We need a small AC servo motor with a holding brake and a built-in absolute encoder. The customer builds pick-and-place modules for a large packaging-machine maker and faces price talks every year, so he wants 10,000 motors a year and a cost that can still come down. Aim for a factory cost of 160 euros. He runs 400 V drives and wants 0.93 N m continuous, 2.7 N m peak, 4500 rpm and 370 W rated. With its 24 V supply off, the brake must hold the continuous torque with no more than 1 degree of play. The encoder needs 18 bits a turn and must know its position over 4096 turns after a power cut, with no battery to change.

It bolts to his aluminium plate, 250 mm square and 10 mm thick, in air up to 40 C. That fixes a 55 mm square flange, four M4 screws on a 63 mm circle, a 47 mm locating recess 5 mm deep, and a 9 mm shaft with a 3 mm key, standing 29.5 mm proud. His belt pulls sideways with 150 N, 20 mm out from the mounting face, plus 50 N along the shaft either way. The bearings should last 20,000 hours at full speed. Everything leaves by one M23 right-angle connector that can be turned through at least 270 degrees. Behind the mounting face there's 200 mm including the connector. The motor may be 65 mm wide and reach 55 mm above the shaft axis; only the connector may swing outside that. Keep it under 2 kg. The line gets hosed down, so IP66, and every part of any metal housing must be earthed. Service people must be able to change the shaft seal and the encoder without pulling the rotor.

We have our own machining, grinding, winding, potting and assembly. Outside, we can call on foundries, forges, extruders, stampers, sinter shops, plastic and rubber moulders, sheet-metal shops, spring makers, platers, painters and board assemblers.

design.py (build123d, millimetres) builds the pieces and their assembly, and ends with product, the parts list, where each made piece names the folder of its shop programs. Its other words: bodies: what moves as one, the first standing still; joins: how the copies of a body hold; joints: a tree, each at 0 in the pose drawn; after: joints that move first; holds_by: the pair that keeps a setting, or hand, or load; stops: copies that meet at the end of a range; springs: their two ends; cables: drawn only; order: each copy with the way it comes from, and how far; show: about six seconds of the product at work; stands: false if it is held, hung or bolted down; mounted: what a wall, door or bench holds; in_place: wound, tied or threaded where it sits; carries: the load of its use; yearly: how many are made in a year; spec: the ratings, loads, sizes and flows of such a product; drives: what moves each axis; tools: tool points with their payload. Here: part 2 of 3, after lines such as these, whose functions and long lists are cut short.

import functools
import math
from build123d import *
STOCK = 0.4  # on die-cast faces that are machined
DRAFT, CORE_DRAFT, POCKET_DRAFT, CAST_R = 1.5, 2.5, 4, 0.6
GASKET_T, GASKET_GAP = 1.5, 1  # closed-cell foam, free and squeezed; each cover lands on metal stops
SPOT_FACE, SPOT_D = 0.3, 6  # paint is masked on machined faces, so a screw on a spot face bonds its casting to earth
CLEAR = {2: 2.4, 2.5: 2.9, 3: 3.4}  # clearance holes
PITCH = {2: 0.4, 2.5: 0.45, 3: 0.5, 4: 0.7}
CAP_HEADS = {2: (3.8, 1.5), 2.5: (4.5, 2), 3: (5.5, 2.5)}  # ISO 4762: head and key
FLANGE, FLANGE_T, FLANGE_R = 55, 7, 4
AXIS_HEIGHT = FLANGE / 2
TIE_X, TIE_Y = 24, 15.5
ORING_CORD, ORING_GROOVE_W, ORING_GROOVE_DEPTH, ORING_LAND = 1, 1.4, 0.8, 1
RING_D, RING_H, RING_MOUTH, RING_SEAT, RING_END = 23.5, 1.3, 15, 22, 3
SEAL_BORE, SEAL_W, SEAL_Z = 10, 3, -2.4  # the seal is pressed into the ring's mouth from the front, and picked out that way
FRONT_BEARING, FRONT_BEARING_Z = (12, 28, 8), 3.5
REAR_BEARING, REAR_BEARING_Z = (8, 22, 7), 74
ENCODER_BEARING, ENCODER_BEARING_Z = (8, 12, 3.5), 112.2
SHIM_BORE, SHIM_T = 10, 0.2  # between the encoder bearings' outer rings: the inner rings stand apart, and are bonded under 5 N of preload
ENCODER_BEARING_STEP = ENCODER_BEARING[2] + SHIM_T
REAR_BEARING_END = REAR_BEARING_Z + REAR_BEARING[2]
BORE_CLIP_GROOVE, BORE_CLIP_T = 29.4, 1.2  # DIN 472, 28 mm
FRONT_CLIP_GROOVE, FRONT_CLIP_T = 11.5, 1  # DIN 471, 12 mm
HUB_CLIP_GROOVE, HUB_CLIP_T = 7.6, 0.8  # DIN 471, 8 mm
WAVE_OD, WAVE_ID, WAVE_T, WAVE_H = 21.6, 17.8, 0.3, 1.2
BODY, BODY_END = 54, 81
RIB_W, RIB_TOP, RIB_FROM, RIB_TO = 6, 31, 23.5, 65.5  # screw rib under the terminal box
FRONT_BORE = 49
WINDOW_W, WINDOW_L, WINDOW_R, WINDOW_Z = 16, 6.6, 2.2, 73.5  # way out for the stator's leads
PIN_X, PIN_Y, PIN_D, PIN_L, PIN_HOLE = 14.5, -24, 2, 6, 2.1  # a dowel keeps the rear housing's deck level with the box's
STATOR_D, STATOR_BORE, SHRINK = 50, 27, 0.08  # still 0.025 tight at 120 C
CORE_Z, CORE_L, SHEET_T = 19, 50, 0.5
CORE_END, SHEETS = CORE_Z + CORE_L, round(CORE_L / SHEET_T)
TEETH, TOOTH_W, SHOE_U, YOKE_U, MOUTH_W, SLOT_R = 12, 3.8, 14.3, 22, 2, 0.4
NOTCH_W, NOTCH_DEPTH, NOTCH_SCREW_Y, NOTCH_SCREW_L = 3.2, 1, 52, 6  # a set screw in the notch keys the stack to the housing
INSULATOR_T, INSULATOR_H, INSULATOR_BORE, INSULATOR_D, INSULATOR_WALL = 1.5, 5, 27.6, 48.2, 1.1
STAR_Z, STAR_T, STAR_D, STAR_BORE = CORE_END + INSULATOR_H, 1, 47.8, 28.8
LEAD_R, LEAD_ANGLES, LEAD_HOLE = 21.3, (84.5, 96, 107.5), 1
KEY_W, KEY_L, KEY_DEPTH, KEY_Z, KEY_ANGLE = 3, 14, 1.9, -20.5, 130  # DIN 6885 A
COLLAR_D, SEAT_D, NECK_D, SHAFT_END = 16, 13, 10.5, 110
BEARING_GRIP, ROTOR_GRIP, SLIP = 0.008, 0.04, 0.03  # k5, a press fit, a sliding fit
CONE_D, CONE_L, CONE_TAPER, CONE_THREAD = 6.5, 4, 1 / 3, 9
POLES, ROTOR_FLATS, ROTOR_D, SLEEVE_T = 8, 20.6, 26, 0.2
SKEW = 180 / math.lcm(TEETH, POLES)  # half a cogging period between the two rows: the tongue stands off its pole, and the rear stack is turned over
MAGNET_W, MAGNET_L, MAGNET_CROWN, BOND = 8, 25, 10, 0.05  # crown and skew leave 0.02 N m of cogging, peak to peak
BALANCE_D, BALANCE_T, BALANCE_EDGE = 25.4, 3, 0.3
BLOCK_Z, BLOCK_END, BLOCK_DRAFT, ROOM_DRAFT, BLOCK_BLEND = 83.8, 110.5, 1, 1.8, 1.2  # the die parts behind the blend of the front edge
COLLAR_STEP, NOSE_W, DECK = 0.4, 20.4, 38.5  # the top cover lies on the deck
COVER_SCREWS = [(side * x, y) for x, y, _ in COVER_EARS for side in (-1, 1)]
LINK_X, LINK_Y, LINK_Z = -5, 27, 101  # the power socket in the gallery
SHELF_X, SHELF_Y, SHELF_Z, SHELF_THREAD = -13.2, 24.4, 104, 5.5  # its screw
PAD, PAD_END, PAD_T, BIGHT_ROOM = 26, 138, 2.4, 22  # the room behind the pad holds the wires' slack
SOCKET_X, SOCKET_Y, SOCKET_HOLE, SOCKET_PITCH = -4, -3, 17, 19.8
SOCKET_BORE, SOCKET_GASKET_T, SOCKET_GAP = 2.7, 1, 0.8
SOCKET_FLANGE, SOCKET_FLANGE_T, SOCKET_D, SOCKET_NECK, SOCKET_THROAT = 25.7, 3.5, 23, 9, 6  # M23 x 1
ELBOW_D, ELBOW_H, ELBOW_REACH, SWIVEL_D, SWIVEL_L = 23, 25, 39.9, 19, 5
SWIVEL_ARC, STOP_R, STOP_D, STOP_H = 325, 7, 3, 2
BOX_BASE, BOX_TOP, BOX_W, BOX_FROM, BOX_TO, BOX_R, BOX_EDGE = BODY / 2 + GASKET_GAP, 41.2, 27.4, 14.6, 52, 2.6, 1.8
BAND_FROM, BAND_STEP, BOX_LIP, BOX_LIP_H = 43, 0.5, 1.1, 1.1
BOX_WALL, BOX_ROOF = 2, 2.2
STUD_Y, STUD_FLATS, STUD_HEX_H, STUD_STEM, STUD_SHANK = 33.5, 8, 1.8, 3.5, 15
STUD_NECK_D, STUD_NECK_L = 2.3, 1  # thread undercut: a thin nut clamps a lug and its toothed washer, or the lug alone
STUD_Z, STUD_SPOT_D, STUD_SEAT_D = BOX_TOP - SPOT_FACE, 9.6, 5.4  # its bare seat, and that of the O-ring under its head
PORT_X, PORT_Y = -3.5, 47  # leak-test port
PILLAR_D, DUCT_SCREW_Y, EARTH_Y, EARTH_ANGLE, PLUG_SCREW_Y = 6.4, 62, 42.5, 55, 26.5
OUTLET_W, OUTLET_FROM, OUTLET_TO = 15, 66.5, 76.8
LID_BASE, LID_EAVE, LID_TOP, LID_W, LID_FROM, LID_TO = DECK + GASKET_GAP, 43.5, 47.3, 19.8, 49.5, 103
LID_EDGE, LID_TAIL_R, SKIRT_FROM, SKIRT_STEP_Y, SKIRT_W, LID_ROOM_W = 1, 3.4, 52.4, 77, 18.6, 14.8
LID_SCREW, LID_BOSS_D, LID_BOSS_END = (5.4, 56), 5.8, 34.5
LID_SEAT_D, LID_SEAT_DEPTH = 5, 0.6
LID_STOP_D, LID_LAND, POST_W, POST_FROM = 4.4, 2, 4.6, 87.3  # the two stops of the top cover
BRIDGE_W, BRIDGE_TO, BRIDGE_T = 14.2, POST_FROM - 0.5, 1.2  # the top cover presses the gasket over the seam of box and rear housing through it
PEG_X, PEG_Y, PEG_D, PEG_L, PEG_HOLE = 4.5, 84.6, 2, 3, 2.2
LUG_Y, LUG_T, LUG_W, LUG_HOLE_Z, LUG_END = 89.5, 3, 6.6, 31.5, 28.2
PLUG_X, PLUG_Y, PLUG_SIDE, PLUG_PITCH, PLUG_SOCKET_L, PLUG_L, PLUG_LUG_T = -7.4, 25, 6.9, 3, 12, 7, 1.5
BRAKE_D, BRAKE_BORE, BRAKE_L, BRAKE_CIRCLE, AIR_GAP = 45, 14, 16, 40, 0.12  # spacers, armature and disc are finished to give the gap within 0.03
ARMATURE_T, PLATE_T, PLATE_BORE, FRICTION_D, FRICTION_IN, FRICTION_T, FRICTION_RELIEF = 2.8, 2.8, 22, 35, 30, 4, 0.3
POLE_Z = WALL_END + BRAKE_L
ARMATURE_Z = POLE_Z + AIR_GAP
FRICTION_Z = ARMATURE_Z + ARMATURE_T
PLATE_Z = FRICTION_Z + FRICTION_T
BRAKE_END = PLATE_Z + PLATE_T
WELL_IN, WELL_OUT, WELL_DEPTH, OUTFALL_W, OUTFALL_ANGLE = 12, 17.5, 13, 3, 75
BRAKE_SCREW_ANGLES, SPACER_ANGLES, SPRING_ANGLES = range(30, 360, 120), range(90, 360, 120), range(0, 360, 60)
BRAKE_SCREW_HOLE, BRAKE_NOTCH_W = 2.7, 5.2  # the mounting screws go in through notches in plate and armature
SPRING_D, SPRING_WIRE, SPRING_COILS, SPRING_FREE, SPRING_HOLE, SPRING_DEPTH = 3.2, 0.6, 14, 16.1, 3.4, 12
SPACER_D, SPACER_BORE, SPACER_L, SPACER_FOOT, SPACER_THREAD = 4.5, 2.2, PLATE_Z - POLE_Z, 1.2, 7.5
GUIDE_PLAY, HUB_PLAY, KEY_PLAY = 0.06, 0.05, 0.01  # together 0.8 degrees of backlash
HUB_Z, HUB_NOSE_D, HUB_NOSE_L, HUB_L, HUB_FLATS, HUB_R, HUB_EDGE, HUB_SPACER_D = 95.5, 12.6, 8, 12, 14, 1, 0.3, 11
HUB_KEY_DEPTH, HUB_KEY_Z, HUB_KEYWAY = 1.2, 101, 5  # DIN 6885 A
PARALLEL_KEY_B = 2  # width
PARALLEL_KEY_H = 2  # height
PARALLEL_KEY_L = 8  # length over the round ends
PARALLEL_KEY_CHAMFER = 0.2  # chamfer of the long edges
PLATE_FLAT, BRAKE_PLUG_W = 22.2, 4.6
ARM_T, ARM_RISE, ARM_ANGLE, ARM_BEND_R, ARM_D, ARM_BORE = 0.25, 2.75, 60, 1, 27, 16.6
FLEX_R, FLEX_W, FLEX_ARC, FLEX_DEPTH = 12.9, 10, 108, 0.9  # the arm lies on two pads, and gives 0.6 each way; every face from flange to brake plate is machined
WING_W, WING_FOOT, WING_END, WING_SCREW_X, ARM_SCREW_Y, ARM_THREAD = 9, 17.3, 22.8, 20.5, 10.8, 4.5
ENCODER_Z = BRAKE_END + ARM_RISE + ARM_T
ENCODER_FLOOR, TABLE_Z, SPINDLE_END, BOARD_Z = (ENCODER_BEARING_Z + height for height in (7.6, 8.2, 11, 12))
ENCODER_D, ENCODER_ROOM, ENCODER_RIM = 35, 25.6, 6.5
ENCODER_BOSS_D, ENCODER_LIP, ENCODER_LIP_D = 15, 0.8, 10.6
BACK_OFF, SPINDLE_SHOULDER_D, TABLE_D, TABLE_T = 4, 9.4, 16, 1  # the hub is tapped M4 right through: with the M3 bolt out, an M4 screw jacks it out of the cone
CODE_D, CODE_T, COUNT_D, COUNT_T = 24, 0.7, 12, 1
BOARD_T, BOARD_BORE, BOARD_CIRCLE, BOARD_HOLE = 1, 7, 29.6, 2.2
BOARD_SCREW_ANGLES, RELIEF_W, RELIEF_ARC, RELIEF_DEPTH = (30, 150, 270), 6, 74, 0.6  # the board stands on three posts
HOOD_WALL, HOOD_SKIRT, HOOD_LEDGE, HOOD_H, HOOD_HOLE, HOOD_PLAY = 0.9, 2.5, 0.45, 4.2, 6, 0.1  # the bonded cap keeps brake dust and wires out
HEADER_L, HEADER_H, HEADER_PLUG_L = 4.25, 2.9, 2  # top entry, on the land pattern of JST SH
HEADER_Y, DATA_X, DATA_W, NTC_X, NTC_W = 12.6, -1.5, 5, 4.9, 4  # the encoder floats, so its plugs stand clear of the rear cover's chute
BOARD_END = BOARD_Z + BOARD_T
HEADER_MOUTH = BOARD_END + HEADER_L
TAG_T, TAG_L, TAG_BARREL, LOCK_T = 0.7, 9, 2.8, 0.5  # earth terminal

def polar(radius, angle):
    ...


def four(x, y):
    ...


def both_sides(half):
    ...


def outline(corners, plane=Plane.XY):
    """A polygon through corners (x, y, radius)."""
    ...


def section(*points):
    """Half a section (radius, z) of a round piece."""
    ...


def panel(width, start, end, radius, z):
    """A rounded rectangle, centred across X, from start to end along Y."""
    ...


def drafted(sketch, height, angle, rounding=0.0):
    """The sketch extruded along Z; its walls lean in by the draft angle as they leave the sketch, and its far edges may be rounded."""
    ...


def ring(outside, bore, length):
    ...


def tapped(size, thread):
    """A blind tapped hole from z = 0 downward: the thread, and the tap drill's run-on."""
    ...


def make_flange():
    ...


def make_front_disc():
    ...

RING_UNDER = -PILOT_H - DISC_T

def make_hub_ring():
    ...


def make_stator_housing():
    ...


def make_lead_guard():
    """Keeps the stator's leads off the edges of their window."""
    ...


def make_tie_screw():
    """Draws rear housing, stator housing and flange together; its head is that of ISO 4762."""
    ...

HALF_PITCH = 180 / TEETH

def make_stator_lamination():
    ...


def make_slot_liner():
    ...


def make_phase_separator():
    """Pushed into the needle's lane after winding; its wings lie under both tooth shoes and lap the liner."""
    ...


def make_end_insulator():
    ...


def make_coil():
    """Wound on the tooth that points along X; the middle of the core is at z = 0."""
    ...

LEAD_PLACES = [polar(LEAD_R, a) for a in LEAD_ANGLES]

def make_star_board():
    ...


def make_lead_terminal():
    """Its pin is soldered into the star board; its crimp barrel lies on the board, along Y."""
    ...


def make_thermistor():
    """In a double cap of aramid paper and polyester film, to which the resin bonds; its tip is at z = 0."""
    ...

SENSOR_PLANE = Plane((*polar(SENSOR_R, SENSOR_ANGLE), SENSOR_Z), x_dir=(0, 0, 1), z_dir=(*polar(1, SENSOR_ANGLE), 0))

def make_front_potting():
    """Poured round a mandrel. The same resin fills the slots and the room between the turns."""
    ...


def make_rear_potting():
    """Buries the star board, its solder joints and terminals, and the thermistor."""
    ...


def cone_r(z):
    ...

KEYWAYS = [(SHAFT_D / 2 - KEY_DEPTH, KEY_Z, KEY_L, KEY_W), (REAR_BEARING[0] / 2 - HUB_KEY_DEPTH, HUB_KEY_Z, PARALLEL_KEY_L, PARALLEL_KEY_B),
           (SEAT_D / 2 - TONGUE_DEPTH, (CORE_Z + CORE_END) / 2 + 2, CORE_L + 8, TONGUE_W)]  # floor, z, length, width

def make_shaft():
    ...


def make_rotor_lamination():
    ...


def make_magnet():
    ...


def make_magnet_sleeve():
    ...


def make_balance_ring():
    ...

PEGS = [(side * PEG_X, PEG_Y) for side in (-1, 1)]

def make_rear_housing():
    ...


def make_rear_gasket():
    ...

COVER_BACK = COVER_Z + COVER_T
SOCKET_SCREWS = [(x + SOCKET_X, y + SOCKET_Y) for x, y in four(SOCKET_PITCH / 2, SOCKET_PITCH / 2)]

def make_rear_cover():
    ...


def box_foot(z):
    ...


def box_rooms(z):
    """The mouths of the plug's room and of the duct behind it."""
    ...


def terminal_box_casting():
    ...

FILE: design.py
def make_terminal_box():
    with BuildPart() as part:
        add(terminal_box_casting())
        with BuildSketch(Plane.XY.offset(RIB_TOP)):
            with Locations((0, STUD_Y), (0, DUCT_SCREW_Y)):
                Circle(CLEAR[3] / 2)
            with Locations(LID_SCREW):
                Circle(2.5 / 2)
            with Locations((PORT_X, PORT_Y)):
                Circle(2 / 2)
        extrude(amount=LID_TOP - RIB_TOP, mode=Mode.SUBTRACT)
        with BuildSketch(Plane.XY.offset(RIB_TOP)):  # both pillars are faced, and stand on the bare rib
            with Locations((0, STUD_Y), (0, DUCT_SCREW_Y)):
                Circle(PILLAR_D / 2 + STOCK)
        extrude(amount=-STOCK, mode=Mode.SUBTRACT)
        with Locations((0, STUD_Y, BOX_TOP)):
            CounterBoreHole(STUD_SEAT_D / 2, STUD_SPOT_D / 2, SPOT_FACE, SPOT_FACE + ORING_GROOVE_DEPTH)
        with Locations((0, DUCT_SCREW_Y, DECK)):
            Hole(SPOT_D / 2, SPOT_FACE)
    return part.part


def make_box_gasket():
    with BuildPart() as part:
        with BuildSketch():
            add(box_foot(0))
            add(box_rooms(0), mode=Mode.SUBTRACT)
        extrude(amount=GASKET_T)
    return part.part


def skirt_outline(z):
    with BuildSketch(Plane.XY.offset(z)) as sketch:
        add(outline(both_sides([(SKIRT_W / 2, SKIRT_FROM, 1.5), (SKIRT_W / 2, SKIRT_STEP_Y - 1, 0), (LID_W / 2, SKIRT_STEP_Y, 0), (LID_W / 2, LID_TO, 1.5)])))
    return sketch.sketch


def lid_room_outline(z):
    """The channel under the top cover, which passes the boss of its screw."""
    x, y, r = *LID_SCREW, LID_STOP_D / 2 + LID_LAND
    side, front, rear = LID_ROOM_W / 2, SKIRT_FROM + BOX_WALL, LID_TO - BOX_WALL - 0.4
    return outline([(-side, front, 1.5), (x - r, front, 1.2), (x - r, y + r, 2.4), (side, y + r, 1.2), (side, rear, 1.5), (-side, rear, 1.5)], Plane.XY.offset(z))


@functools.cache
def top_cover_casting():
    ceiling = LID_TOP - BOX_WALL
    with BuildPart() as part:
        add(drafted(panel(LID_W, LID_FROM, LID_TO, 1.5, LID_EAVE), LID_TOP - LID_EAVE, CORE_DRAFT, LID_EDGE))
        with BuildSketch(Plane.YZ) as tail:  # the rounded rear edge
            with Locations((LID_TO - 0.1, LID_TOP)):
                Rectangle(2 * LID_TAIL_R, 2 * LID_TAIL_R)
            with Locations((LID_TO - 0.1 - LID_TAIL_R, LID_TOP - LID_TAIL_R + 0.01)):
                Circle(LID_TAIL_R, mode=Mode.SUBTRACT)
        extrude(amount=LID_W, both=True, mode=Mode.SUBTRACT)
        add(drafted(skirt_outline(LID_EAVE), LID_BASE - LID_EAVE, CORE_DRAFT))
        add(drafted(lid_room_outline(LID_BASE), ceiling - LID_BASE, POCKET_DRAFT, CAST_R), mode=Mode.SUBTRACT)
        add(drafted(panel(LUG_W + 0.8, LUG_Y - 0.8, LUG_Y + LUG_T + 0.8, 1, ceiling), LUG_END - ceiling, DRAFT + 0.3))
        add(drafted(panel(POST_W, POST_FROM, LUG_Y + 1, 1, ceiling), DECK - STOCK - ceiling, DRAFT + 0.3))
        with BuildSketch(Plane.XY.offset(LID_BASE), mode=Mode.PRIVATE) as stop:
            with Locations(LID_SCREW):
                Circle(LID_STOP_D / 2)
        add(drafted(stop.sketch, -GASKET_GAP, POCKET_DRAFT))
    return part.part


def make_top_cover():
    with BuildPart() as part:
        add(top_cover_casting())
        with BuildSketch(Plane.XY.offset(DECK)):  # both faces of the lug are milled, and the foot of the post
            with Locations((0, LUG_Y - 2), (0, LUG_Y + LUG_T + 2)):
                Rectangle(LUG_W + 2, 4)
        extrude(amount=LUG_END - DECK, mode=Mode.SUBTRACT)
        with BuildSketch(Plane.XZ.offset(1 - LUG_Y)):
            with Locations((0, LUG_HOLE_Z)):
                Circle(CLEAR[3] / 2)
        extrude(amount=-LUG_T - 2, mode=Mode.SUBTRACT)
        with Locations((*LID_SCREW, LID_TOP)):
            CounterBoreHole(CLEAR[2.5] / 2, LID_SEAT_D / 2, LID_SEAT_DEPTH)
    return part.part


def make_top_gasket():
    with BuildPart() as part:
        with BuildSketch():
            add(skirt_outline(0))
            add(lid_room_outline(0), mode=Mode.SUBTRACT)
            add(panel(LID_ROOM_W + 2, OUTLET_TO, BRIDGE_TO, 0.5, 0))  # across the seam of box and rear housing
            with Locations(*PEGS):
                Circle(PEG_HOLE / 2, mode=Mode.SUBTRACT)
            with Locations(LID_SCREW):
                Circle(LID_STOP_D / 2 + 0.1, mode=Mode.SUBTRACT)
        extrude(amount=GASKET_T)
    return part.part


def make_seam_bridge():
    """Lies on the top gasket; the top cover bears on its rib."""
    with BuildPart() as part:
        add(drafted(panel(BRIDGE_W, OUTLET_TO, BRIDGE_TO, 1, LID_BASE), BRIDGE_T, DRAFT, 0.5))
        add(drafted(panel(BRIDGE_T, OUTLET_TO + 1, BRIDGE_TO - 1, 0.5, LID_BASE), LID_TOP - BOX_WALL - LID_BASE, 1))
        with BuildSketch(Plane.XY.offset(LID_BASE), mode=Mode.PRIVATE) as pegs:
            with Locations(*PEGS):
                Circle(PEG_D / 2)
        add(drafted(pegs.sketch, -PEG_L, 1, 0.4))
    return part.part


def make_earth_stud():
    """Holds the box down, and offers an M3 stem for an outer bonding lead."""
    with BuildPart() as part:
        with BuildSketch():
            RegularPolygon(STUD_FLATS / 2, 6, major_radius=False)
        extrude(amount=STUD_HEX_H)
        revolve(section((0, 0), (5, 0), (5, STUD_HEX_H - 0.6), (STUD_FLATS / 2, STUD_HEX_H), (0, STUD_HEX_H)), Axis.Z, mode=Mode.INTERSECT)
        top = STUD_HEX_H + STUD_STEM
        revolve(section((0, -STUD_SHANK), (1.1, -STUD_SHANK), (1.5, 0.4 - STUD_SHANK), (1.5, top - 0.3), (1.2, top), (0, top)), Axis.Z)
        with Locations((0, 0, STUD_HEX_H)):
            add(ring(4, STUD_NECK_D, STUD_NECK_L), mode=Mode.SUBTRACT)
    return part.part


# ---- Brake

def on_brake_circle(angles):
    return [polar(BRAKE_CIRCLE / 2, a) for a in angles]


def rim_slots(angles, width):
    """Slots from the screw circle out through the rim."""
    with BuildSketch() as sketch:
        with Locations(*[Location(polar(BRAKE_CIRCLE / 2 + 3, a), a) for a in angles]):
            SlotCenterToCenter(6, width)
    return sketch.sketch


def brake_plate_rim():
    """Round, with a flat for the brake's socket."""
    with BuildSketch() as sketch:
        Circle(BRAKE_D / 2)
        with Locations(Location(polar(PLATE_FLAT, OUTFALL_ANGLE), OUTFALL_ANGLE)):
            Rectangle(1, BRAKE_D, align=(Align.MIN, Align.CENTER), mode=Mode.SUBTRACT)
    return sketch.sketch


WING_SCREWS = [(side * WING_SCREW_X, 0) for side in (-1, 1)]


def make_brake_plate():
    with BuildPart() as part:
        with BuildSketch():
            add(brake_plate_rim())
            Circle(PLATE_BORE / 2, mode=Mode.SUBTRACT)
            add(rim_slots(BRAKE_SCREW_ANGLES, BRAKE_NOTCH_W), mode=Mode.SUBTRACT)
        extrude(amount=PLATE_T)
        with Locations(*on_brake_circle(SPACER_ANGLES)):
            Hole(SPACER_BORE / 2)
        with Locations(*WING_SCREWS):
            Hole(2 / 2)
    return part.part


def make_friction_disc(stock=0.0):
    """Only the outer band rubs, and is faced to size; the square hole is broached, and slides on the hub."""
    hub, band, rim, side = 5, FRICTION_IN / 2, FRICTION_D / 2, HUB_FLATS + HUB_PLAY - 2 * stock
    low, high = FRICTION_RELIEF, FRICTION_T - FRICTION_RELIEF
    with BuildPart() as part:
        revolve(section((hub, low), (band - low, low), (band + stock, -stock), (rim, -stock),
                        (rim, FRICTION_T + stock), (band + stock, FRICTION_T + stock), (band - low, high), (hub, high)), Axis.Z)
        with BuildSketch():
            RectangleRounded(side, side, HUB_R - 0.2)
        extrude(amount=FRICTION_T, mode=Mode.SUBTRACT)
    return part.part


def make_armature():
    with BuildPart() as part:
        with BuildSketch():
            Circle(BRAKE_D / 2)
            Circle(BRAKE_BORE / 2, mode=Mode.SUBTRACT)
            add(rim_slots(SPACER_ANGLES, SPACER_D + GUIDE_PLAY), mode=Mode.SUBTRACT)  # the spacers guide it and take its torque
            add(rim_slots(BRAKE_SCREW_ANGLES, BRAKE_NOTCH_W), mode=Mode.SUBTRACT)
        extrude(amount=ARMATURE_T)
    return part.part


def coil_well():
    """The coil's well, with the outfall for its leads."""
    with BuildSketch() as sketch:
        Circle(WELL_OUT)
        Rectangle(BRAKE_D, OUTFALL_W, rotation=OUTFALL_ANGLE, align=(Align.MIN, Align.CENTER))
        Circle(WELL_IN, mode=Mode.SUBTRACT)
    return sketch.sketch


def brake_body_blank(stock=0.0):
    """As pressed: two poles, which end on z = 0, with the coil's well between them."""
    with BuildPart() as part:
        with Locations((0, 0, -BRAKE_L - stock)):
            add(ring(BRAKE_D, BRAKE_BORE, BRAKE_L + 2 * stock))
        with BuildSketch(Plane.XY.offset(-WELL_DEPTH)):
            add(coil_well())
        extrude(amount=WELL_DEPTH + stock, mode=Mode.SUBTRACT)
    return part.part


def make_brake_body():
    with BuildPart() as part:
        add(brake_body_blank())
        with Locations(*on_brake_circle(SPRING_ANGLES)):
            Hole(SPRING_HOLE / 2, SPRING_DEPTH)
        with Locations(*on_brake_circle(BRAKE_SCREW_ANGLES)):
            Hole(BRAKE_SCREW_HOLE / 2)
        with Locations(*on_brake_circle(SPACER_ANGLES)):
            Hole(SPRING_HOLE / 2, SPACER_FOOT + 0.3)
            add(tapped(2, SPACER_THREAD), mode=Mode.SUBTRACT)
    return part.part


def make_brake_coil():
    return ring(2 * WELL_OUT - 0.2, 2 * WELL_IN + 0.2, WELL_DEPTH - 0.3)


def make_brake_spring():
    return ring(SPRING_D, SPRING_D - 2 * SPRING_WIRE, SPRING_DEPTH + AIR_GAP)


def spacer_line(stock=0.0):
    """From the foot, which stands in a counterbore of the outer pole, to the plate's seat."""
    foot = (SPRING_HOLE - SLIP) / 2
    return [(foot - 0.2, -SPACER_FOOT), (foot, 0.2 - SPACER_FOOT), (foot, 0), (SPACER_D / 2, 0), (SPACER_D / 2, SPACER_L + stock)]


def make_brake_spacer():
    with BuildPart() as part:
        revolve(section((SPACER_BORE / 2, -SPACER_FOOT), *spacer_line(), (SPACER_BORE / 2, SPACER_L)), Axis.Z)
    return part.part


def hub_outside(stock=0.0, run_on=0.0):
    """A round nose, and a square with a lead-in for the friction disc."""
    with BuildPart() as part:
        with BuildSketch(Plane.XY.offset(HUB_NOSE_L)):
            RectangleRounded(HUB_FLATS + 2 * stock, HUB_FLATS + 2 * stock, HUB_R + 3 * stock)
        extrude(amount=HUB_L - HUB_NOSE_L + run_on)
        chamfer(part.edges().group_by(Axis.Z)[0], HUB_EDGE + stock)
        with BuildSketch(Plane.XY.offset(HUB_NOSE_L)):
            Circle(HUB_NOSE_D / 2)
        extrude(amount=-HUB_NOSE_L - run_on)
    return part.part


def make_brake_hub():
    with BuildPart() as part:
        add(hub_outside())
        with BuildSketch():
            Circle(REAR_BEARING[0] / 2)
            Rectangle(HUB_KEYWAY, PARALLEL_KEY_B + KEY_PLAY, align=(Align.MIN, Align.CENTER))
        extrude(amount=HUB_L, mode=Mode.SUBTRACT)
    return part.part


def make_hub_spacer():
    """Between the rear bearing's inner ring and the brake hub."""
    return ring(HUB_SPACER_D, REAR_BEARING[0] + 0.1, HUB_Z - REAR_BEARING_END)


# ---- Encoder

ARM_MID_R = ARM_BEND_R + ARM_T / 2
ARM_SLOPE = (ARM_RISE - 2 * ARM_MID_R * (1 - math.cos(math.radians(ARM_ANGLE)))) / math.sin(math.radians(ARM_ANGLE))
WING_ROOT = WING_FOOT - 2 * ARM_MID_R * math.sin(math.radians(ARM_ANGLE)) - ARM_SLOPE * math.cos(math.radians(ARM_ANGLE))


def make_torque_arm():
    """Stiff in torsion, soft along the shaft: a ring with two cranked wings. The feet lie on z = 0."""
    with BuildPart() as part:
        with BuildSketch(Plane.XY.offset(ARM_RISE)):
            Circle(ARM_D / 2)
            Rectangle(2 * WING_ROOT, WING_W)
            Circle(ARM_BORE / 2, mode=Mode.SUBTRACT)
            with Locations((0, ARM_SCREW_Y), (0, -ARM_SCREW_Y)):
                Circle(CLEAR[2] / 2, mode=Mode.SUBTRACT)
        extrude(amount=ARM_T)
        with BuildSketch(Plane.XZ):
            with BuildLine():
                down = JernArc((WING_ROOT, ARM_RISE + ARM_T / 2), (1, 0), ARM_MID_R, -ARM_ANGLE)
                slope = PolarLine(down @ 1, ARM_SLOPE, -ARM_ANGLE)
                up = JernArc(slope @ 1, slope % 1, ARM_MID_R, ARM_ANGLE)
                Line(up @ 1, (WING_END, ARM_T / 2))
            trace(line_width=ARM_T)
            mirror(about=Plane.YZ)
        extrude(amount=WING_W / 2, both=True)
        with Locations(*WING_SCREWS):
            Hole(CLEAR[2] / 2)
    return part.part


ENCODER_NOSE, RELIEF_R = ENCODER_BEARING_Z - ENCODER_LIP, (ENCODER_D + ENCODER_ROOM) / 4


def encoder_outside():
    """From the rim to the nose of the bearing boss."""
    r, neck, boss = ENCODER_D / 2, ARM_D / 2, ENCODER_BOSS_D / 2
    return [(r - 0.3, BOARD_Z), (r, BOARD_Z - 0.3), (r, BOARD_Z - ENCODER_RIM), (neck, BOARD_Z - ENCODER_RIM), (neck, ENCODER_Z),
            (boss, ENCODER_Z), (boss, ENCODER_NOSE + 0.4), (boss - 0.4, ENCODER_NOSE)]


def encoder_inside():
    room, bore, floor = ENCODER_ROOM / 2, ENCODER_BEARING[1] / 2 + 0.01, ENCODER_FLOOR
    return [(room, BOARD_Z), (room, floor), (bore + 0.3, floor), (bore, floor - 0.3), (bore, ENCODER_BEARING_Z),
            (ENCODER_LIP_D / 2, ENCODER_BEARING_Z), (ENCODER_LIP_D / 2, ENCODER_NOSE)]


def make_encoder_body():
    with BuildPart() as part:
        revolve(section(*encoder_outside(), *reversed(encoder_inside())), Axis.Z)
        with BuildSketch(Plane.XY.offset(BOARD_Z)):
            for post in BOARD_SCREW_ANGLES:
                with BuildLine(mode=Mode.PRIVATE):
                    middle = CenterArc((0, 0), RELIEF_R, post + 180 - RELIEF_ARC / 2, RELIEF_ARC)
                SlotArc(middle, RELIEF_W)
        extrude(amount=-RELIEF_DEPTH, mode=Mode.SUBTRACT)
        with BuildSketch(Plane.XY.offset(ENCODER_Z)):
            for wing in (0, 180):
                with BuildLine(mode=Mode.PRIVATE):
                    middle = CenterArc((0, 0), FLEX_R, wing - FLEX_ARC / 2, FLEX_ARC)
                SlotArc(middle, FLEX_W)
        extrude(amount=FLEX_DEPTH, mode=Mode.SUBTRACT)
        with Locations(*[Location((0, side * ARM_SCREW_Y, ENCODER_Z), (180, 0, 0)) for side in (-1, 1)]):
            add(tapped(2, ARM_THREAD), mode=Mode.SUBTRACT)
        with Locations(*[(*polar(BOARD_CIRCLE / 2, a), BOARD_Z) for a in BOARD_SCREW_ANGLES]):
            Hole(2 / 2)
    return part.part


def spindle_front_line():
    """From the tip of the cone to the rim of the disc's table."""
    tip, neck, seat = SHAFT_END - CONE_L + 0.4, SHAFT_END + 0.6, (ENCODER_BEARING[0] - SLIP) / 2
    shoulder = ENCODER_BEARING_Z + ENCODER_BEARING_STEP + ENCODER_BEARING[2]
    return [(cone_r(tip), tip), (cone_r(neck), neck), (seat - 0.3, neck), (seat, neck + 0.3), (seat, shoulder),
            (SPINDLE_SHOULDER_D / 2, shoulder), (SPINDLE_SHOULDER_D / 2, TABLE_Z), (TABLE_D / 2, TABLE_Z)]


def spindle_rear_line():
    pilot = (ENCODER_BEARING[0] - 2 * SLIP) / 2
    return [(pilot - 0.3, SPINDLE_END), (pilot, SPINDLE_END - 0.3), (pilot, TABLE_Z + TABLE_T), (TABLE_D / 2, TABLE_Z + TABLE_T)]


def make_encoder_hub():
    with BuildPart() as part:
        revolve(section((BACK_OFF / 2, spindle_front_line()[0][1]), *spindle_front_line(), *reversed(spindle_rear_line()), (BACK_OFF / 2, SPINDLE_END)), Axis.Z)
    return part.part


def make_encoder_board():
    with BuildPart() as part:
        add(ring(ENCODER_D, BOARD_BORE, BOARD_T))
        with Locations(*[(*polar(BOARD_CIRCLE / 2, a), BOARD_T) for a in BOARD_SCREW_ANGLES]):
            Hole(BOARD_HOLE / 2)
    return part.part


HEADERS = [(DATA_X, DATA_W), (NTC_X, NTC_W)]


def make_encoder_cap():
    """Its ledge lies on the board's edge, at z = 0; the skirt is bonded round the body, and the windows round the sockets."""
    r, roof = (ENCODER_D + HOOD_PLAY) / 2, HOOD_H - HOOD_WALL
    with BuildPart() as part:
        revolve(section((r + 0.05, -BOARD_T - HOOD_SKIRT), (r, 0), (r - HOOD_LEDGE, 0), (r - HOOD_LEDGE - 0.05, roof), (HOOD_HOLE / 2, roof),
                        (HOOD_HOLE / 2, HOOD_H), (r + HOOD_WALL - 0.15, HOOD_H), (r + HOOD_WALL, -BOARD_T - HOOD_SKIRT)), Axis.Z)
        fillet(part.edges().group_by(Axis.Z)[-1].sort_by(SortBy.LENGTH)[-1], 0.8)
        with BuildSketch(Plane.XY.offset(roof)):
            for x, width in HEADERS:
                with Locations((x, HEADER_Y)):
                    Rectangle(width + HOOD_PLAY, HEADER_H + HOOD_PLAY)
        extrude(amount=HOOD_WALL, mode=Mode.SUBTRACT)
    return part.part


def make_cap_plug():
    """Shuts the way to the cone bolt; its groove begins on z = 0."""
    r = HOOD_HOLE / 2
    with BuildPart() as part:
        revolve(section((0, -0.8), (r - 0.3, -0.8), (r + 0.3, 0), (r, 0), (r, HOOD_WALL), (r + 1, HOOD_WALL), (r + 0.7, HOOD_WALL + 0.8), (0, HOOD_WALL + 0.8)), Axis.Z)
    return part.part


def make_code_disc():
    return ring(CODE_D, ENCODER_BEARING[0], CODE_T)


def make_count_magnet():
    return ring(COUNT_D, ENCODER_BEARING[0], COUNT_T)


# ---- Bought parts

def make_cap_screw(size, length):
    """ISO 4762."""
    head, key = CAP_HEADS[size]
    with BuildPart() as part:
        revolve(section((0, -length), (0.38 * size, -length), (size / 2, 0.12 * size - length), (size / 2, 0), (head / 2, 0),
                        (head / 2, 0.9 * size), (head / 2 - 0.1 * size, size), (0, size)), Axis.Z)
        with BuildSketch(Plane.XY.offset(size)):
            RegularPolygon(key / 2, 6, major_radius=False)
        extrude(amount=-0.55 * size, mode=Mode.SUBTRACT)
    return part.part


def make_round_screw(size, length, pan=False):
    """ISO 7380 button head, or ISO 7045 pan head."""
    head, height = (2 * size, 0.8 * size) if pan else (1.88 * size, 0.56 * size)
    with BuildPart() as part:
        with BuildSketch(Plane.XZ):
            with BuildLine():
                rim, crown = (head / 2, height * (0.45 if pan else 0.15)), (0.22 * head, height)
                Polyline(crown, (0, height), (0, -length), (0.38 * size, -length), (size / 2, 0.12 * size - length), (size / 2, 0), (head / 2, 0), rim)
                RadiusArc(crown, rim, 0.55 * head)
            make_face()
        revolve(axis=Axis.Z)
        with BuildSketch(Plane.XY.offset(height)):
            if pan:
                Rectangle(size, 0.2 * size)
                Rectangle(0.2 * size, size)
            else:
                RegularPolygon(0.3 * size, 6, major_radius=False)
        extrude(amount=-0.65 * height, mode=Mode.SUBTRACT)
    return part.part


def make_set_screw(size, length):
    """ISO 4026."""
    with BuildPart() as part:
        revolve(section((0, -length), (0.38 * size, -length), (size / 2, 0.12 * size - length), (size / 2, 0), (0, 0)), Axis.Z)
        with BuildSketch():
            RegularPolygon(size / 4, 6, major_radius=False)
        extrude(amount=-0.78 * size, mode=Mode.SUBTRACT)
    return part.part


def make_lock_washer():
    """DIN 137 M3, pressed flat."""
    return ring(7, 3.2, LOCK_T)


def ball_track(bore, outside, width, play=0.0):
    with BuildPart() as part:
        with Locations((0, 0, width / 2)):
            Torus((bore + outside) / 4, 0.14 * (outside - bore) + play)
    return part.part


def make_inner_ring(bore, outside, width):
    with BuildPart() as part:
        add(ring(bore + 0.32 * (outside - bore), bore, width))
        chamfer(part.edges().filter_by(GeomType.CIRCLE).group_by(SortBy.RADIUS)[0], 0.2)
        add(ball_track(bore, outside, width), mode=Mode.SUBTRACT)
    return part.part


def make_outer_ring(bore, outside, width):
    """With its row of balls, and its seals a little below the faces."""
    inner, land, r = (bore + 0.32 * (outside - bore)) / 2 + 0.05, (outside - 0.3 * (outside - bore)) / 2, outside / 2
    with BuildPart() as part:
        revolve(section((inner, 0.3), (land, 0.3), (land, 0), (r - 0.2, 0), (r, 0.2), (r, width - 0.2), (r - 0.2, width),
                        (land, width), (land, width - 0.3), (inner, width - 0.3)), Axis.Z)
        add(ball_track(bore, outside, width, -0.01))
    return part.part


def make_encoder_shim():
    return ring(ENCODER_BEARING[1], SHIM_BORE, SHIM_T)


def make_bore_circlip():
    r, band, lug, gap, hole = BORE_CLIP_GROOVE / 2, 2.9, 4.8, 5.4, 2
    with BuildPart() as part:
        with BuildSketch():
            Circle(r)
            with Locations((0, -0.2 * band)):
                Circle(r - 0.8 * band, mode=Mode.SUBTRACT)
            with Locations((0, -r)):
                RectangleRounded(gap + 4 * hole, 2 * lug + 1, 0.8)
            Circle(r, mode=Mode.INTERSECT)
            Rectangle(gap, 2 * r, align=(Align.CENTER, Align.MAX), mode=Mode.SUBTRACT)
            with Locations(*[(side * (gap / 2 + hole), lug - r - 1.2) for side in (-1, 1)]):
                Circle(hole / 2, mode=Mode.SUBTRACT)
        extrude(amount=BORE_CLIP_T)
    return part.part


def make_shaft_circlip(groove, thickness, band, lug_w, gap, hole):
    r, lug, across = groove / 2, 3.2, (gap + lug_w) / 2
    with BuildPart() as part:
        with BuildSketch():
            with Locations((0, 0.2 * band)):
                Circle(r + 0.8 * band)
            with Locations((-across, -0.6 * r), (across, -0.6 * r)):
                Rectangle(lug_w, r + lug, align=(Align.CENTER, Align.MAX))
            Circle(r + lug, mode=Mode.INTERSECT)
            Circle(r, mode=Mode.SUBTRACT)
            Rectangle(gap, r + 2 * lug, align=(Align.CENTER, Align.MAX), mode=Mode.SUBTRACT)
            with Locations(*[(side * across, -math.sqrt((r + lug - hole) ** 2 - across ** 2)) for side in (-1, 1)]):
                Circle(hole / 2, mode=Mode.SUBTRACT)
        extrude(amount=thickness)
    return part.part


def make_wave_washer():
    wave = (WAVE_H - WAVE_T) / 2
    rims = [Edge.make_spline([(*polar(d / 2, a), wave + wave * math.cos(math.radians(3 * a))) for a in range(0, 360, 10)], periodic=True) for d in (WAVE_ID, WAVE_OD)]
    with BuildPart() as part:
        extrude(Face.make_surface_from_curves(*rims), amount=WAVE_T, dir=(0, 0, 1))
    return part.part


def make_shaft_seal():
    """The air side lies on z = 0; the sprung lip faces the bearing."""
    r, outer, w = SEAL_BORE / 2, RING_MOUTH / 2, SEAL_W
    with BuildPart() as part:
        revolve(section((r + 0.4, 0), (outer - 0.2, 0), (outer, 0.3), (outer, w - 0.4), (outer - 0.2, w), (outer - 0.7, w), (outer - 0.7, 0.9),
                        (r + 1.1, 0.9), (r + 1, 1.5), (r + 1.3, 1.9), (r + 1.3, w - 0.3), (r + 0.6, w - 0.2), (r, 2.2), (r, 2), (r + 0.5, 0.9)), Axis.Z)
    return part.part


def make_dowel():
    """ISO 2338."""
    with BuildPart() as part:
        Cylinder(PIN_D / 2, PIN_L, align=(Align.CENTER, Align.CENTER, Align.MIN))
        chamfer(part.edges().filter_by(GeomType.CIRCLE), 0.2)
    return part.part


def make_o_ring(bore):
    with BuildPart() as part:
        Torus((bore + ORING_CORD) / 2, ORING_CORD / 2)
    return part.part


def make_key(width, length):
    """Lies along Z, with its floor on x = 0."""
    with BuildPart() as part:
        with BuildSketch(Plane.YZ):
            SlotOverall(length, width, rotation=90)
        extrude(amount=width)
        chamfer(part.faces().sort_by(Axis.X)[-1].edges(), 0.2)
    return part.part


def make_parallel_key_key():
    with BuildPart() as key:
        with BuildSketch():
            SlotOverall(PARALLEL_KEY_L, PARALLEL_KEY_B)
        extrude(amount=PARALLEL_KEY_H)
        chamfer(key.faces().sort_by(Axis.Z)[0].edges() + key.faces().sort_by(Axis.Z)[-1].edges(), PARALLEL_KEY_CHAMFER)
    return key.part

def make_phase_socket():
    """Keyed four-way housing with a fixing lug; its wire end is at y = 0, its underside on z = 0."""
    lug_z, lug_y = RIB_TOP - BODY / 2, PLUG_SCREW_Y - PLUG_Y
    with BuildPart() as part:
        Box(PLUG_SIDE, PLUG_SOCKET_L, PLUG_SIDE, align=(Align.CENTER, Align.MIN, Align.MIN))
        with BuildSketch(Plane.XY.offset(lug_z)):
            with Locations((-PLUG_X, lug_y + 0.5)):
                Rectangle(-PLUG_X, 4, align=(Align.MAX, Align.CENTER))
            with Locations((-PLUG_X, lug_y)):
                Circle(3)
                Circle(3.2 / 2, mode=Mode.SUBTRACT)
        extrude(amount=PLUG_LUG_T)
        extrude(plug_key(PLUG_SOCKET_L, 0), 6, mode=Mode.SUBTRACT)
    return part.part


def make_link_socket():
    """The same housing with an ear across it, for a screw that runs along the plug's way."""
    ear = (LINK_X - SHELF_X, PLUG_SIDE / 2 + SHELF_Y - LINK_Y)
    with BuildPart() as part:
        Box(PLUG_SIDE, PLUG_SOCKET_L, PLUG_SIDE, align=(Align.CENTER, Align.MIN, Align.MIN))
        with BuildSketch(Plane.XZ.offset(LINK_Z - SHELF_Z)):
            with Locations(ear):
                Circle(2.3)
                Rectangle(ear[0] - 2.8, 4.6, align=(Align.MAX, Align.CENTER))
                Circle(SOCKET_BORE / 2, mode=Mode.SUBTRACT)
        extrude(amount=-PLUG_LUG_T)
        extrude(plug_key(PLUG_SOCKET_L, 0), 6, mode=Mode.SUBTRACT)
    return part.part


def plug_key(y, play):
    side = PLUG_SIDE / 2 - 0.7 - play
    return outline([(-side, -side, 0), (side, -side, 0), (side, side - 1, 0), (side - 1, side, 0), (-side, side, 0)],
                   Plane((0, y, PLUG_SIDE / 2), x_dir=(1, 0, 0), z_dir=(0, -1, 0)))


def make_phase_plug():
    with BuildPart() as part:
        Box(PLUG_SIDE, PLUG_L, PLUG_SIDE, align=(Align.CENTER, Align.MIN, Align.MIN))
        extrude(plug_key(0, 0.02), 5.9)
        with Locations((0, 3, PLUG_SIDE)):  # latch
            Box(3, 2, 1, align=(Align.CENTER, Align.MIN, Align.MIN))
        with Locations((0, -3, PLUG_SIDE + 0.8)):
            Box(3, 10, 0.8, align=(Align.CENTER, Align.MIN, Align.MIN))
    return part.part


def make_small_socket(width):
    """Its mouth is on z = 0."""
    with BuildPart() as part:
        Box(width, HEADER_H, HEADER_L, align=(Align.CENTER, Align.CENTER, Align.MAX))
        add(make_small_plug(width), mode=Mode.SUBTRACT)
    return part.part


def make_small_plug(width):
    """Two ribs on its nose key it."""
    with BuildPart() as part:
        Box(width - 1, HEADER_H - 0.1, HEADER_PLUG_L, align=(Align.CENTER, Align.CENTER, Align.MIN))
        Box(width - 2, HEADER_H - 1, 3, align=(Align.CENTER, Align.CENTER, Align.MAX))
        with Locations((0, 0.6)):
            Box(width - 1, 0.7, 3, align=(Align.CENTER, Align.CENTER, Align.MAX))
    return part.part


def make_ring_terminal():
    with BuildPart() as part:
        with BuildSketch():
            Circle(2.8)
            Rectangle(6, 2.6, align=(Align.MIN, Align.CENTER))
            Circle(3.2 / 2, mode=Mode.SUBTRACT)
        extrude(amount=TAG_T)
        with BuildSketch(Plane.YZ.offset(4.5)):
            with Locations((0, TAG_BARREL / 2 + 0.1)):
                Circle(TAG_BARREL / 2)
        extrude(amount=TAG_L - 4.5)
    return part.part


def make_connector_gasket():
    with BuildPart() as part:
        with BuildSketch():
            RectangleRounded(SOCKET_FLANGE, SOCKET_FLANGE, 3)
            Circle(SOCKET_HOLE / 2, mode=Mode.SUBTRACT)
            with GridLocations(SOCKET_PITCH, SOCKET_PITCH, 2, 2):
                Circle(SOCKET_BORE / 2, mode=Mode.SUBTRACT)
        extrude(amount=SOCKET_GASKET_T)
    return part.part


def make_connector_base():
    with BuildPart() as part:
        with BuildSketch():
            RectangleRounded(SOCKET_FLANGE, SOCKET_FLANGE, 3)
            with GridLocations(SOCKET_PITCH, SOCKET_PITCH, 2, 2):
                Circle(SOCKET_BORE / 2, mode=Mode.SUBTRACT)
        extrude(amount=SOCKET_FLANGE_T)
        top = SOCKET_NECK + SWIVEL_L
        revolve(section((0, 0), (SOCKET_D / 2, 0), (SOCKET_D / 2, SOCKET_NECK), (SWIVEL_D / 2, SOCKET_NECK), (SWIVEL_D / 2, top), (0, top)), Axis.Z)
        with BuildSketch():
            Circle(SOCKET_HOLE / 2)
        extrude(amount=SOCKET_THROAT, mode=Mode.SUBTRACT)
        with BuildSketch(Plane.XY.offset(top)):
            with Locations((STOP_R, 0)):
                Circle(STOP_D / 2)
        extrude(amount=STOP_H)
    return part.part


def make_connector_elbow():
    """M23 x 1 mouth toward -X, with four power and five signal pins."""
    mouth = Plane((-ELBOW_REACH, 0, ELBOW_H), x_dir=(0, 1, 0), z_dir=(1, 0, 0))
    with BuildPart() as part:
        with BuildSketch(Plane.XZ) as dome:
            with Locations((0, SOCKET_NECK)):
                Rectangle(ELBOW_D / 2, ELBOW_H + ELBOW_D / 2 - SOCKET_NECK, align=(Align.MIN, Align.MIN))
            fillet(dome.vertices().group_by(Axis.Y)[-1].sort_by(Axis.X)[-1], ELBOW_D / 2 - 1)
        revolve(axis=Axis.Z)
        with BuildSketch(mouth):
            Circle(SOCKET_D / 2 - 0.2)
        extrude(amount=ELBOW_REACH)
        with BuildSketch(mouth.offset(1)):
            Circle(SOCKET_D / 2)
        extrude(amount=7)
        with BuildSketch(mouth.offset(18)):
            Circle(ELBOW_D / 2 + 1)
        extrude(amount=4)
        with BuildSketch(mouth):
            Circle(SOCKET_D / 2 - 1.5)
        extrude(amount=14, mode=Mode.SUBTRACT)
        with BuildSketch(mouth.offset(14)):
            with PolarLocations(5.5, 4, start_angle=0, angular_range=240):
                Circle(1)
            with PolarLocations(6, 5, start_angle=222, angular_range=120):
                Circle(0.5)
        extrude(amount=-9)
        with BuildSketch(Plane.XY.offset(SOCKET_NECK)):
            Circle(SWIVEL_D / 2 + SLIP)
        extrude(amount=SWIVEL_L, mode=Mode.SUBTRACT)
        with BuildSketch(Plane.XY.offset(SOCKET_NECK + SWIVEL_L)):  # the stop pin's track
            with BuildLine(mode=Mode.PRIVATE):
                track = CenterArc((0, 0), STOP_R, -SWIVEL_ARC / 2, SWIVEL_ARC)
            SlotArc(track, STOP_D + SLIP)
        extrude(amount=STOP_H + 0.2, mode=Mode.SUBTRACT)
    return part.part


# ---- Places

MOTOR = Plane(origin=(0, 0, AXIS_HEIGHT), x_dir=(-1, 0, 0), z_dir=(0, 1, 0)).location
TOP = Pos(0, 0, AXIS_HEIGHT)
HEAD_FORWARD = Rot(180, 0, 0)
SQUEEZE = (GASKET_T - GASKET_GAP) / 2
SOCKET_Z = PAD_END + SOCKET_GAP
BRAKE_PLUG_R, ROWS = PLATE_FLAT + HEADER_H / 2, [(CORE_Z, SKEW / 2), (CORE_Z + MAGNET_L, -SKEW / 2)]


def fixed(z, x=0.0, y=0.0, angle=0.0):
    """A place on the motor's frame."""
    return MOTOR * Pos(x, y, z) * Rot(0, 0, angle)


def turning(z, x=0.0, angle=0.0):
    """A place on the shaft, turned as its key stands."""
    return MOTOR * Rot(0, 0, KEY_ANGLE + angle) * Pos(x, 0, z)


if __name__ == "__main__":
    stator_lamination, rotor_lamination, magnet, coil = make_stator_lamination(), make_rotor_lamination(), make_magnet(), make_coil()
    liner, separator, insulator, lead_terminal = make_slot_liner(), make_phase_separator(), make_end_insulator(), make_lead_terminal()
    balance_ring, spring, spacer, power_plug = make_balance_ring(), make_brake_spring(), make_brake_spacer(), make_phase_plug()
    small_inner, small_outer = make_inner_ring(*ENCODER_BEARING), make_outer_ring(*ENCODER_BEARING)
    tie_screw, brake_screw, plate_screw = make_tie_screw(), make_cap_screw(2.5, 22), make_cap_screw(2, 16)
    cover_screw, wing_screw, socket_screw = make_cap_screw(3, 10), make_cap_screw(2, 3), make_cap_screw(2.5, 8)
    arm_screw, board_screw = make_round_screw(2, 4, pan=True), make_round_screw(2, 5, pan=True)
    assembly = Compound(children=[
        fixed(0) * make_stator_housing(),  # Stator housing-1
        fixed(0) * make_flange(),  # Flange-1
        fixed(RING_UNDER) * make_front_disc(),  # Front disc-1
        fixed(0) * make_hub_ring(),  # Hub ring-1
        fixed(SEAL_Z) * make_shaft_seal(),  # Shaft seal-1
        fixed(FRONT_BEARING_Z) * make_outer_ring(*FRONT_BEARING),  # Front bearing outer-1
        turning(FRONT_BEARING_Z) * make_inner_ring(*FRONT_BEARING),  # Front bearing inner-1
        fixed(FRONT_BEARING_Z + FRONT_BEARING[2]) * make_bore_circlip(),  # Bore circlip-1
        turning(FRONT_BEARING_Z - FRONT_CLIP_T) * make_shaft_circlip(FRONT_CLIP_GROOVE, FRONT_CLIP_T, 1.8, 3.4, 3.3, 1.7),  # Shaft circlip-1
        fixed(FLANGE_T + ORING_LAND + ORING_GROOVE_W / 2) * make_o_ring(FRONT_BORE - 2 * ORING_CORD),  # Front O-ring-1
        *[fixed(CORE_Z + k * SHEET_T) * stator_lamination for k in range(SHEETS)],  # Stator lamination
        *[fixed(CORE_Z - INSULATOR_T, angle=(2 * k + 1) * HALF_PITCH) * liner for k in range(TEETH)],  # Slot liner
        fixed(CORE_Z) * HEAD_FORWARD * insulator,  # End insulator-1
        fixed(CORE_END) * insulator,  # End insulator-2
        *[fixed(CORE_Z + CORE_L / 2, angle=2 * k * HALF_PITCH) * coil for k in range(TEETH)],  # Coil
        *[fixed(CORE_Z - INSULATOR_T, angle=(2 * k + 1) * HALF_PITCH) * separator for k in range(TEETH)],  # Phase separator
        MOTOR * SENSOR_PLANE.location * make_thermistor(),  # Thermistor-1
        fixed(STAR_Z) * make_star_board(),  # Star board-1
        *[fixed(STAR_Z + STAR_T, x, y) * lead_terminal for x, y in LEAD_PLACES],  # Lead terminal
        fixed(0) * make_front_potting(),  # Front potting-1
        fixed(0) * make_rear_potting(),  # Rear potting-1
        TOP * Pos(0, NOTCH_SCREW_Y, STATOR_D / 2 - NOTCH_DEPTH + NOTCH_SCREW_L) * make_set_screw(3, NOTCH_SCREW_L),  # Stator screw-1
        TOP * Pos(0, WINDOW_Z, STATOR_D / 2) * make_lead_guard(),  # Lead guard-1
        turning(0) * make_shaft(),  # Shaft-1
        turning(KEY_Z, KEYWAYS[0][0]) * make_key(KEY_W, KEY_L),  # Shaft key-1
        *[turning(z) * balance_ring for z in (CORE_Z - BALANCE_T, CORE_END)],  # Balance ring
        *[(turning(CORE_Z + k * SHEET_T) if k < SHEETS / 2 else turning(CORE_Z + (k + 1) * SHEET_T) * HEAD_FORWARD) * rotor_lamination for k in range(SHEETS)],  # Rotor lamination
        *[turning(z, angle=k * 360 / POLES + skew) * magnet for z, skew in ROWS for k in range(POLES)],  # Magnet
        turning(CORE_Z + 0.3) * make_magnet_sleeve(),  # Magnet sleeve-1
        fixed(REAR_BEARING_Z) * make_outer_ring(*REAR_BEARING),  # Rear bearing outer-1
        turning(REAR_BEARING_Z) * make_inner_ring(*REAR_BEARING),  # Rear bearing inner-1
        fixed(REAR_BEARING_END) * make_wave_washer(),  # Wave washer-1
        fixed(0) * make_rear_housing(),  # Rear housing-1
        fixed(BODY_END - PIN_L / 2, PIN_X, PIN_Y) * make_dowel(),  # Dowel-1
        fixed(BODY_END - ORING_LAND - ORING_GROOVE_W / 2) * make_o_ring(STATOR_D - 2 * ORING_CORD),  # Rear O-ring-1
        *[fixed(BLOCK_END, x, y) * tie_screw for x, y in four(TIE_X, TIE_Y)],  # Tie screw
        turning(HUB_KEY_Z, KEYWAYS[1][0]) * Rot(0, 90, 0) * make_parallel_key_key(),  # Hub key-1
        turning(REAR_BEARING_END) * make_hub_spacer(),  # Hub spacer-1
        turning(HUB_Z) * make_brake_hub(),  # Brake hub-1
        turning(HUB_Z + HUB_L) * make_shaft_circlip(HUB_CLIP_GROOVE, HUB_CLIP_T, 1.5, 2.4, 1.8, 1.2),  # Hub circlip-1
        fixed(POLE_Z) * make_brake_body(),  # Brake body-1
        fixed(POLE_Z - WELL_DEPTH) * make_brake_coil(),  # Brake coil-1
        *[fixed(POLE_Z - SPRING_DEPTH, x, y) * spring for x, y in on_brake_circle(SPRING_ANGLES)],  # Brake spring
        *[fixed(POLE_Z, x, y) * spacer for x, y in on_brake_circle(SPACER_ANGLES)],  # Brake spacer
        fixed(ARMATURE_Z) * make_armature(),  # Armature-1
        turning(FRICTION_Z) * make_friction_disc(),  # Friction disc-1
        fixed(PLATE_Z) * make_brake_plate(),  # Brake plate-1
        *[fixed(BRAKE_END, x, y) * plate_screw for x, y in on_brake_circle(SPACER_ANGLES)],  # Plate screw
        fixed(BRAKE_END, *polar(BRAKE_PLUG_R, OUTFALL_ANGLE), OUTFALL_ANGLE - 90) * make_small_socket(BRAKE_PLUG_W),  # Brake socket-1
        fixed(BRAKE_END, *polar(BRAKE_PLUG_R, OUTFALL_ANGLE), OUTFALL_ANGLE - 90) * make_small_plug(BRAKE_PLUG_W),  # Brake plug-1
        *[fixed(POLE_Z, x, y) * brake_screw for x, y in on_brake_circle(BRAKE_SCREW_ANGLES)],  # Brake screw
        fixed(0) * make_encoder_body(),  # Encoder body-1
        *[fixed(ENCODER_BEARING_Z + k * ENCODER_BEARING_STEP) * small_outer for k in range(2)],  # Encoder bearing outer
        *[turning(ENCODER_BEARING_Z + k * ENCODER_BEARING_STEP) * small_inner for k in range(2)],  # Encoder bearing inner
        fixed(ENCODER_BEARING_Z + ENCODER_BEARING[2]) * make_encoder_shim(),  # Encoder shim-1
        turning(0) * make_encoder_hub(),  # Encoder hub-1
        turning(TABLE_Z + TABLE_T) * make_code_disc(),  # Code disc-1
        turning(TABLE_Z + TABLE_T + CODE_T) * make_count_magnet(),  # Count magnet-1
        turning(SPINDLE_END) * make_cap_screw(3, 25),  # Cone bolt-1
        fixed(BOARD_Z) * make_encoder_board(),  # Encoder board-1
        fixed(HEADER_MOUTH, DATA_X, HEADER_Y) * make_small_socket(DATA_W),  # Encoder socket-1
        fixed(HEADER_MOUTH, DATA_X, HEADER_Y) * make_small_plug(DATA_W),  # Encoder plug-1
        fixed(HEADER_MOUTH, NTC_X, HEADER_Y) * make_small_socket(NTC_W),  # Thermistor socket-1
        fixed(HEADER_MOUTH, NTC_X, HEADER_Y) * make_small_plug(NTC_W),  # Thermistor plug-1
        *[fixed(BOARD_END, *polar(BOARD_CIRCLE / 2, a)) * board_screw for a in BOARD_SCREW_ANGLES],  # Board screw
        fixed(BOARD_END) * make_encoder_cap(),  # Encoder cap-1
        fixed(BOARD_END + HOOD_H - HOOD_WALL) * make_cap_plug(),  # Cap plug-1
        fixed(BRAKE_END) * make_torque_arm(),  # Torque arm-1
        *[fixed(BRAKE_END + ARM_RISE, 0, side * ARM_SCREW_Y) * HEAD_FORWARD * arm_screw for side in (-1, 1)],  # Arm screw
        *[fixed(BRAKE_END + ARM_T, x, y) * wing_screw for x, y in WING_SCREWS],  # Wing screw
        fixed(BLOCK_END - SQUEEZE) * make_rear_gasket(),  # Rear gasket-1
        fixed(0) * make_rear_cover(),  # Rear cover-1
        *[fixed(COVER_BACK - SPOT_FACE, x, y) * cover_screw for x, y in COVER_SCREWS],  # Cover screw
        fixed(PAD_END - (SOCKET_GASKET_T - SOCKET_GAP) / 2, SOCKET_X, SOCKET_Y) * make_connector_gasket(),  # Connector gasket-1
        fixed(SOCKET_Z, SOCKET_X, SOCKET_Y) * make_connector_base(),  # Connector base-1
        fixed(SOCKET_Z, SOCKET_X, SOCKET_Y) * make_connector_elbow(),  # Connector elbow-1
        *[fixed(SOCKET_Z + SOCKET_FLANGE_T, x, y) * socket_screw for x, y in SOCKET_SCREWS],  # Connector screw
        TOP * Pos(PLUG_X, PLUG_Y, BODY / 2) * make_phase_socket(),  # Phase socket-1
        TOP * Pos(PLUG_X, PLUG_Y + PLUG_SOCKET_L, BODY / 2) * power_plug,  # Phase plug-1
        TOP * Pos(-LINK_X, LINK_Z, LINK_Y - PLUG_SIDE / 2) * make_link_socket(),  # Link socket-1
        TOP * Pos(-LINK_X, LINK_Z + PLUG_SOCKET_L, LINK_Y - PLUG_SIDE / 2) * power_plug,  # Link plug-1
        fixed(SHELF_Z + PLUG_LUG_T, SHELF_X, SHELF_Y) * make_cap_screw(2.5, 6),  # Link screw-1
        TOP * Pos(0, PLUG_SCREW_Y, RIB_TOP + PLUG_LUG_T) * make_cap_screw(3, 6),  # Socket screw-1
        TOP * Pos(0, EARTH_Y, RIB_TOP) * Rot(0, 0, EARTH_ANGLE) * make_ring_terminal(),  # Earth terminal-1
        TOP * Pos(0, EARTH_Y, RIB_TOP + TAG_T) * make_lock_washer(),  # Earth washer-1
        TOP * Pos(0, EARTH_Y, RIB_TOP + TAG_T + LOCK_T) * make_cap_screw(3, 6),  # Earth screw-1
        TOP * Pos(0, 0, BODY / 2 - SQUEEZE) * make_box_gasket(),  # Box gasket-1
        TOP * make_terminal_box(),  # Terminal box-1
        TOP * Pos(0, STUD_Y, STUD_Z - ORING_GROOVE_DEPTH / 2) * make_o_ring(3),  # Stud O-ring-1
        TOP * Pos(0, STUD_Y, STUD_Z) * make_earth_stud(),  # Earth stud-1
        TOP * Pos(PORT_X, PORT_Y, BOX_TOP + BAND_STEP) * make_cap_screw(2, 3),  # Port screw-1
        TOP * Pos(0, DUCT_SCREW_Y, DECK - SPOT_FACE) * make_cap_screw(3, 12),  # Duct screw-1
        TOP * Pos(0, 0, DECK - SQUEEZE) * make_top_gasket(),  # Top gasket-1
        TOP * make_seam_bridge(),  # Seam bridge-1
        TOP * make_top_cover(),  # Top cover-1
        TOP * Pos(*LID_SCREW, LID_TOP - LID_SEAT_DEPTH) * make_round_screw(2.5, 12),  # Top screw-1
        fixed(LUG_Y + LUG_T, 0, LUG_HOLE_Z) * make_cap_screw(3, 8),  # Lug screw-1
    ])


# ---- The product

FRONT, REAR, UP, DOWN = [0, -1, 0], [0, 1, 0], [0, 0, 1], [0, 0, -1]


def copies(name, count):
    return [f"{name}-{k + 1}" for k in range(count)]


def on_axis(z, x=0.0, y=0.0):
    return [-x, z, AXIS_HEIGHT + y]


def radial(angle):
    x, y = polar(1, angle)
    return [-x, 0, y]


def made(folder, material, finish, **more):
    return {"folder": folder, "material": material, "finish": finish, **more}


def bought(name, material, finish, grams, **more):
    return {"bought": name, "material": material, "finish": finish, "grams": grams, **more}


def put(names, way, travel):
    return {"put": [names] if isinstance(names, str) else names, "from": way, "travel": travel}


def thread(size, start, end, male=False):
    return {"male": male, "d": size, "pitch": PITCH[size], "from": start, "to": end}


def wire(diameter, colour, *points):
    """Points are (x, y, z above the axis, direction)."""
    return {"d": diameter, "finish": f"{colour} plastic", "through": [["frame", [x, y, AXIS_HEIGHT + z], list(way)] for x, y, z, way in points]}


STATOR_SHEETS, ROTOR_SHEETS = copies("Stator lamination", SHEETS), copies("Rotor lamination", SHEETS)
COILS, LINERS, SEPARATORS, MAGNETS = copies("Coil", TEETH), copies("Slot liner", TEETH), copies("Phase separator", TEETH), copies("Magnet", 2 * POLES)
TERMINALS = copies("Lead terminal", len(LEAD_ANGLES))
CONNECTOR = "M23 right-angle connector with friction swivel, 9 pins, 630 V 30 A, IP67"
PHASE_PLUG = "keyed 4-way plug and socket, 3 mm pitch, 600 V 5 A, 125 C"
LINK_PLUG = "keyed 4-way plug and socket with ear, 3 mm pitch, 600 V 5 A, 125 C"
ENCODER_PLUG = "keyed 3-way plug and top-entry board socket, 1 mm pitch, 50 V 1 A, 125 C"
NTC_PLUG = "keyed 2-way plug and top-entry board socket, 1 mm pitch, 50 V 1 A, 125 C"
BRAKE_PLUG = "keyed 2-way plug and socket, 1.25 mm pitch, 125 V 1 A, 125 C"
RESIN = "thermally conductive epoxy potting resin, class H, 15 kV/mm"
FOAM = {"material": "foam", "finish": "black rubber"}  # closed-cell EPDM sponge, self-adhesive on one side
SMALL_BEARING = "ball bearing MR128-ZZ 8 x 12 x 3.5"

# Electrics. The drive, the brake relay and the stop circuit are outside; all three rails enter by the M23 connector.
#   400 V three-phase from the drive, 1.3 A rms at rated and 4 A at peak torque: contacts A, B, C - link plug - harness - phase plug - star board - coils.
#     The motor has no fuse: the drive limits the current, and trips on the thermistor.
#   24 V DC, 0.5 A, from the brake relay and its suppressor: contacts F, G - brake plug - brake coil. Without it the springs hold the shaft.
#   7 to 12 V, 0.05 A, on the data pair: contacts E, H - encoder plug - encoder board.
#     The board reads the thermistor by a plug of its own. Bead and leads are sleeved for reinforced insulation from the winding, and tested at 4 kV.
#   Earth contact - connector shell, and link plug - ring terminal on the stator housing's milled rib, under a screw of its own.
#     Turned shoulders, faced stops, pillars and lug, and spot faces under the screws bond the other castings, bare metal on bare metal.
# The harness is made on the bench; its link socket passes through the box's outlet and the hatch.
# The connector's wires all end in plugs, and their bight lets the rear cover stand 40 mm off while these are pushed on or pulled.
PLUG_BACK, LINK_BACK, HEADER_BACK = PLUG_Y + PLUG_SOCKET_L + PLUG_L, LINK_Z + PLUG_SOCKET_L + PLUG_L, HEADER_MOUTH + HEADER_PLUG_L
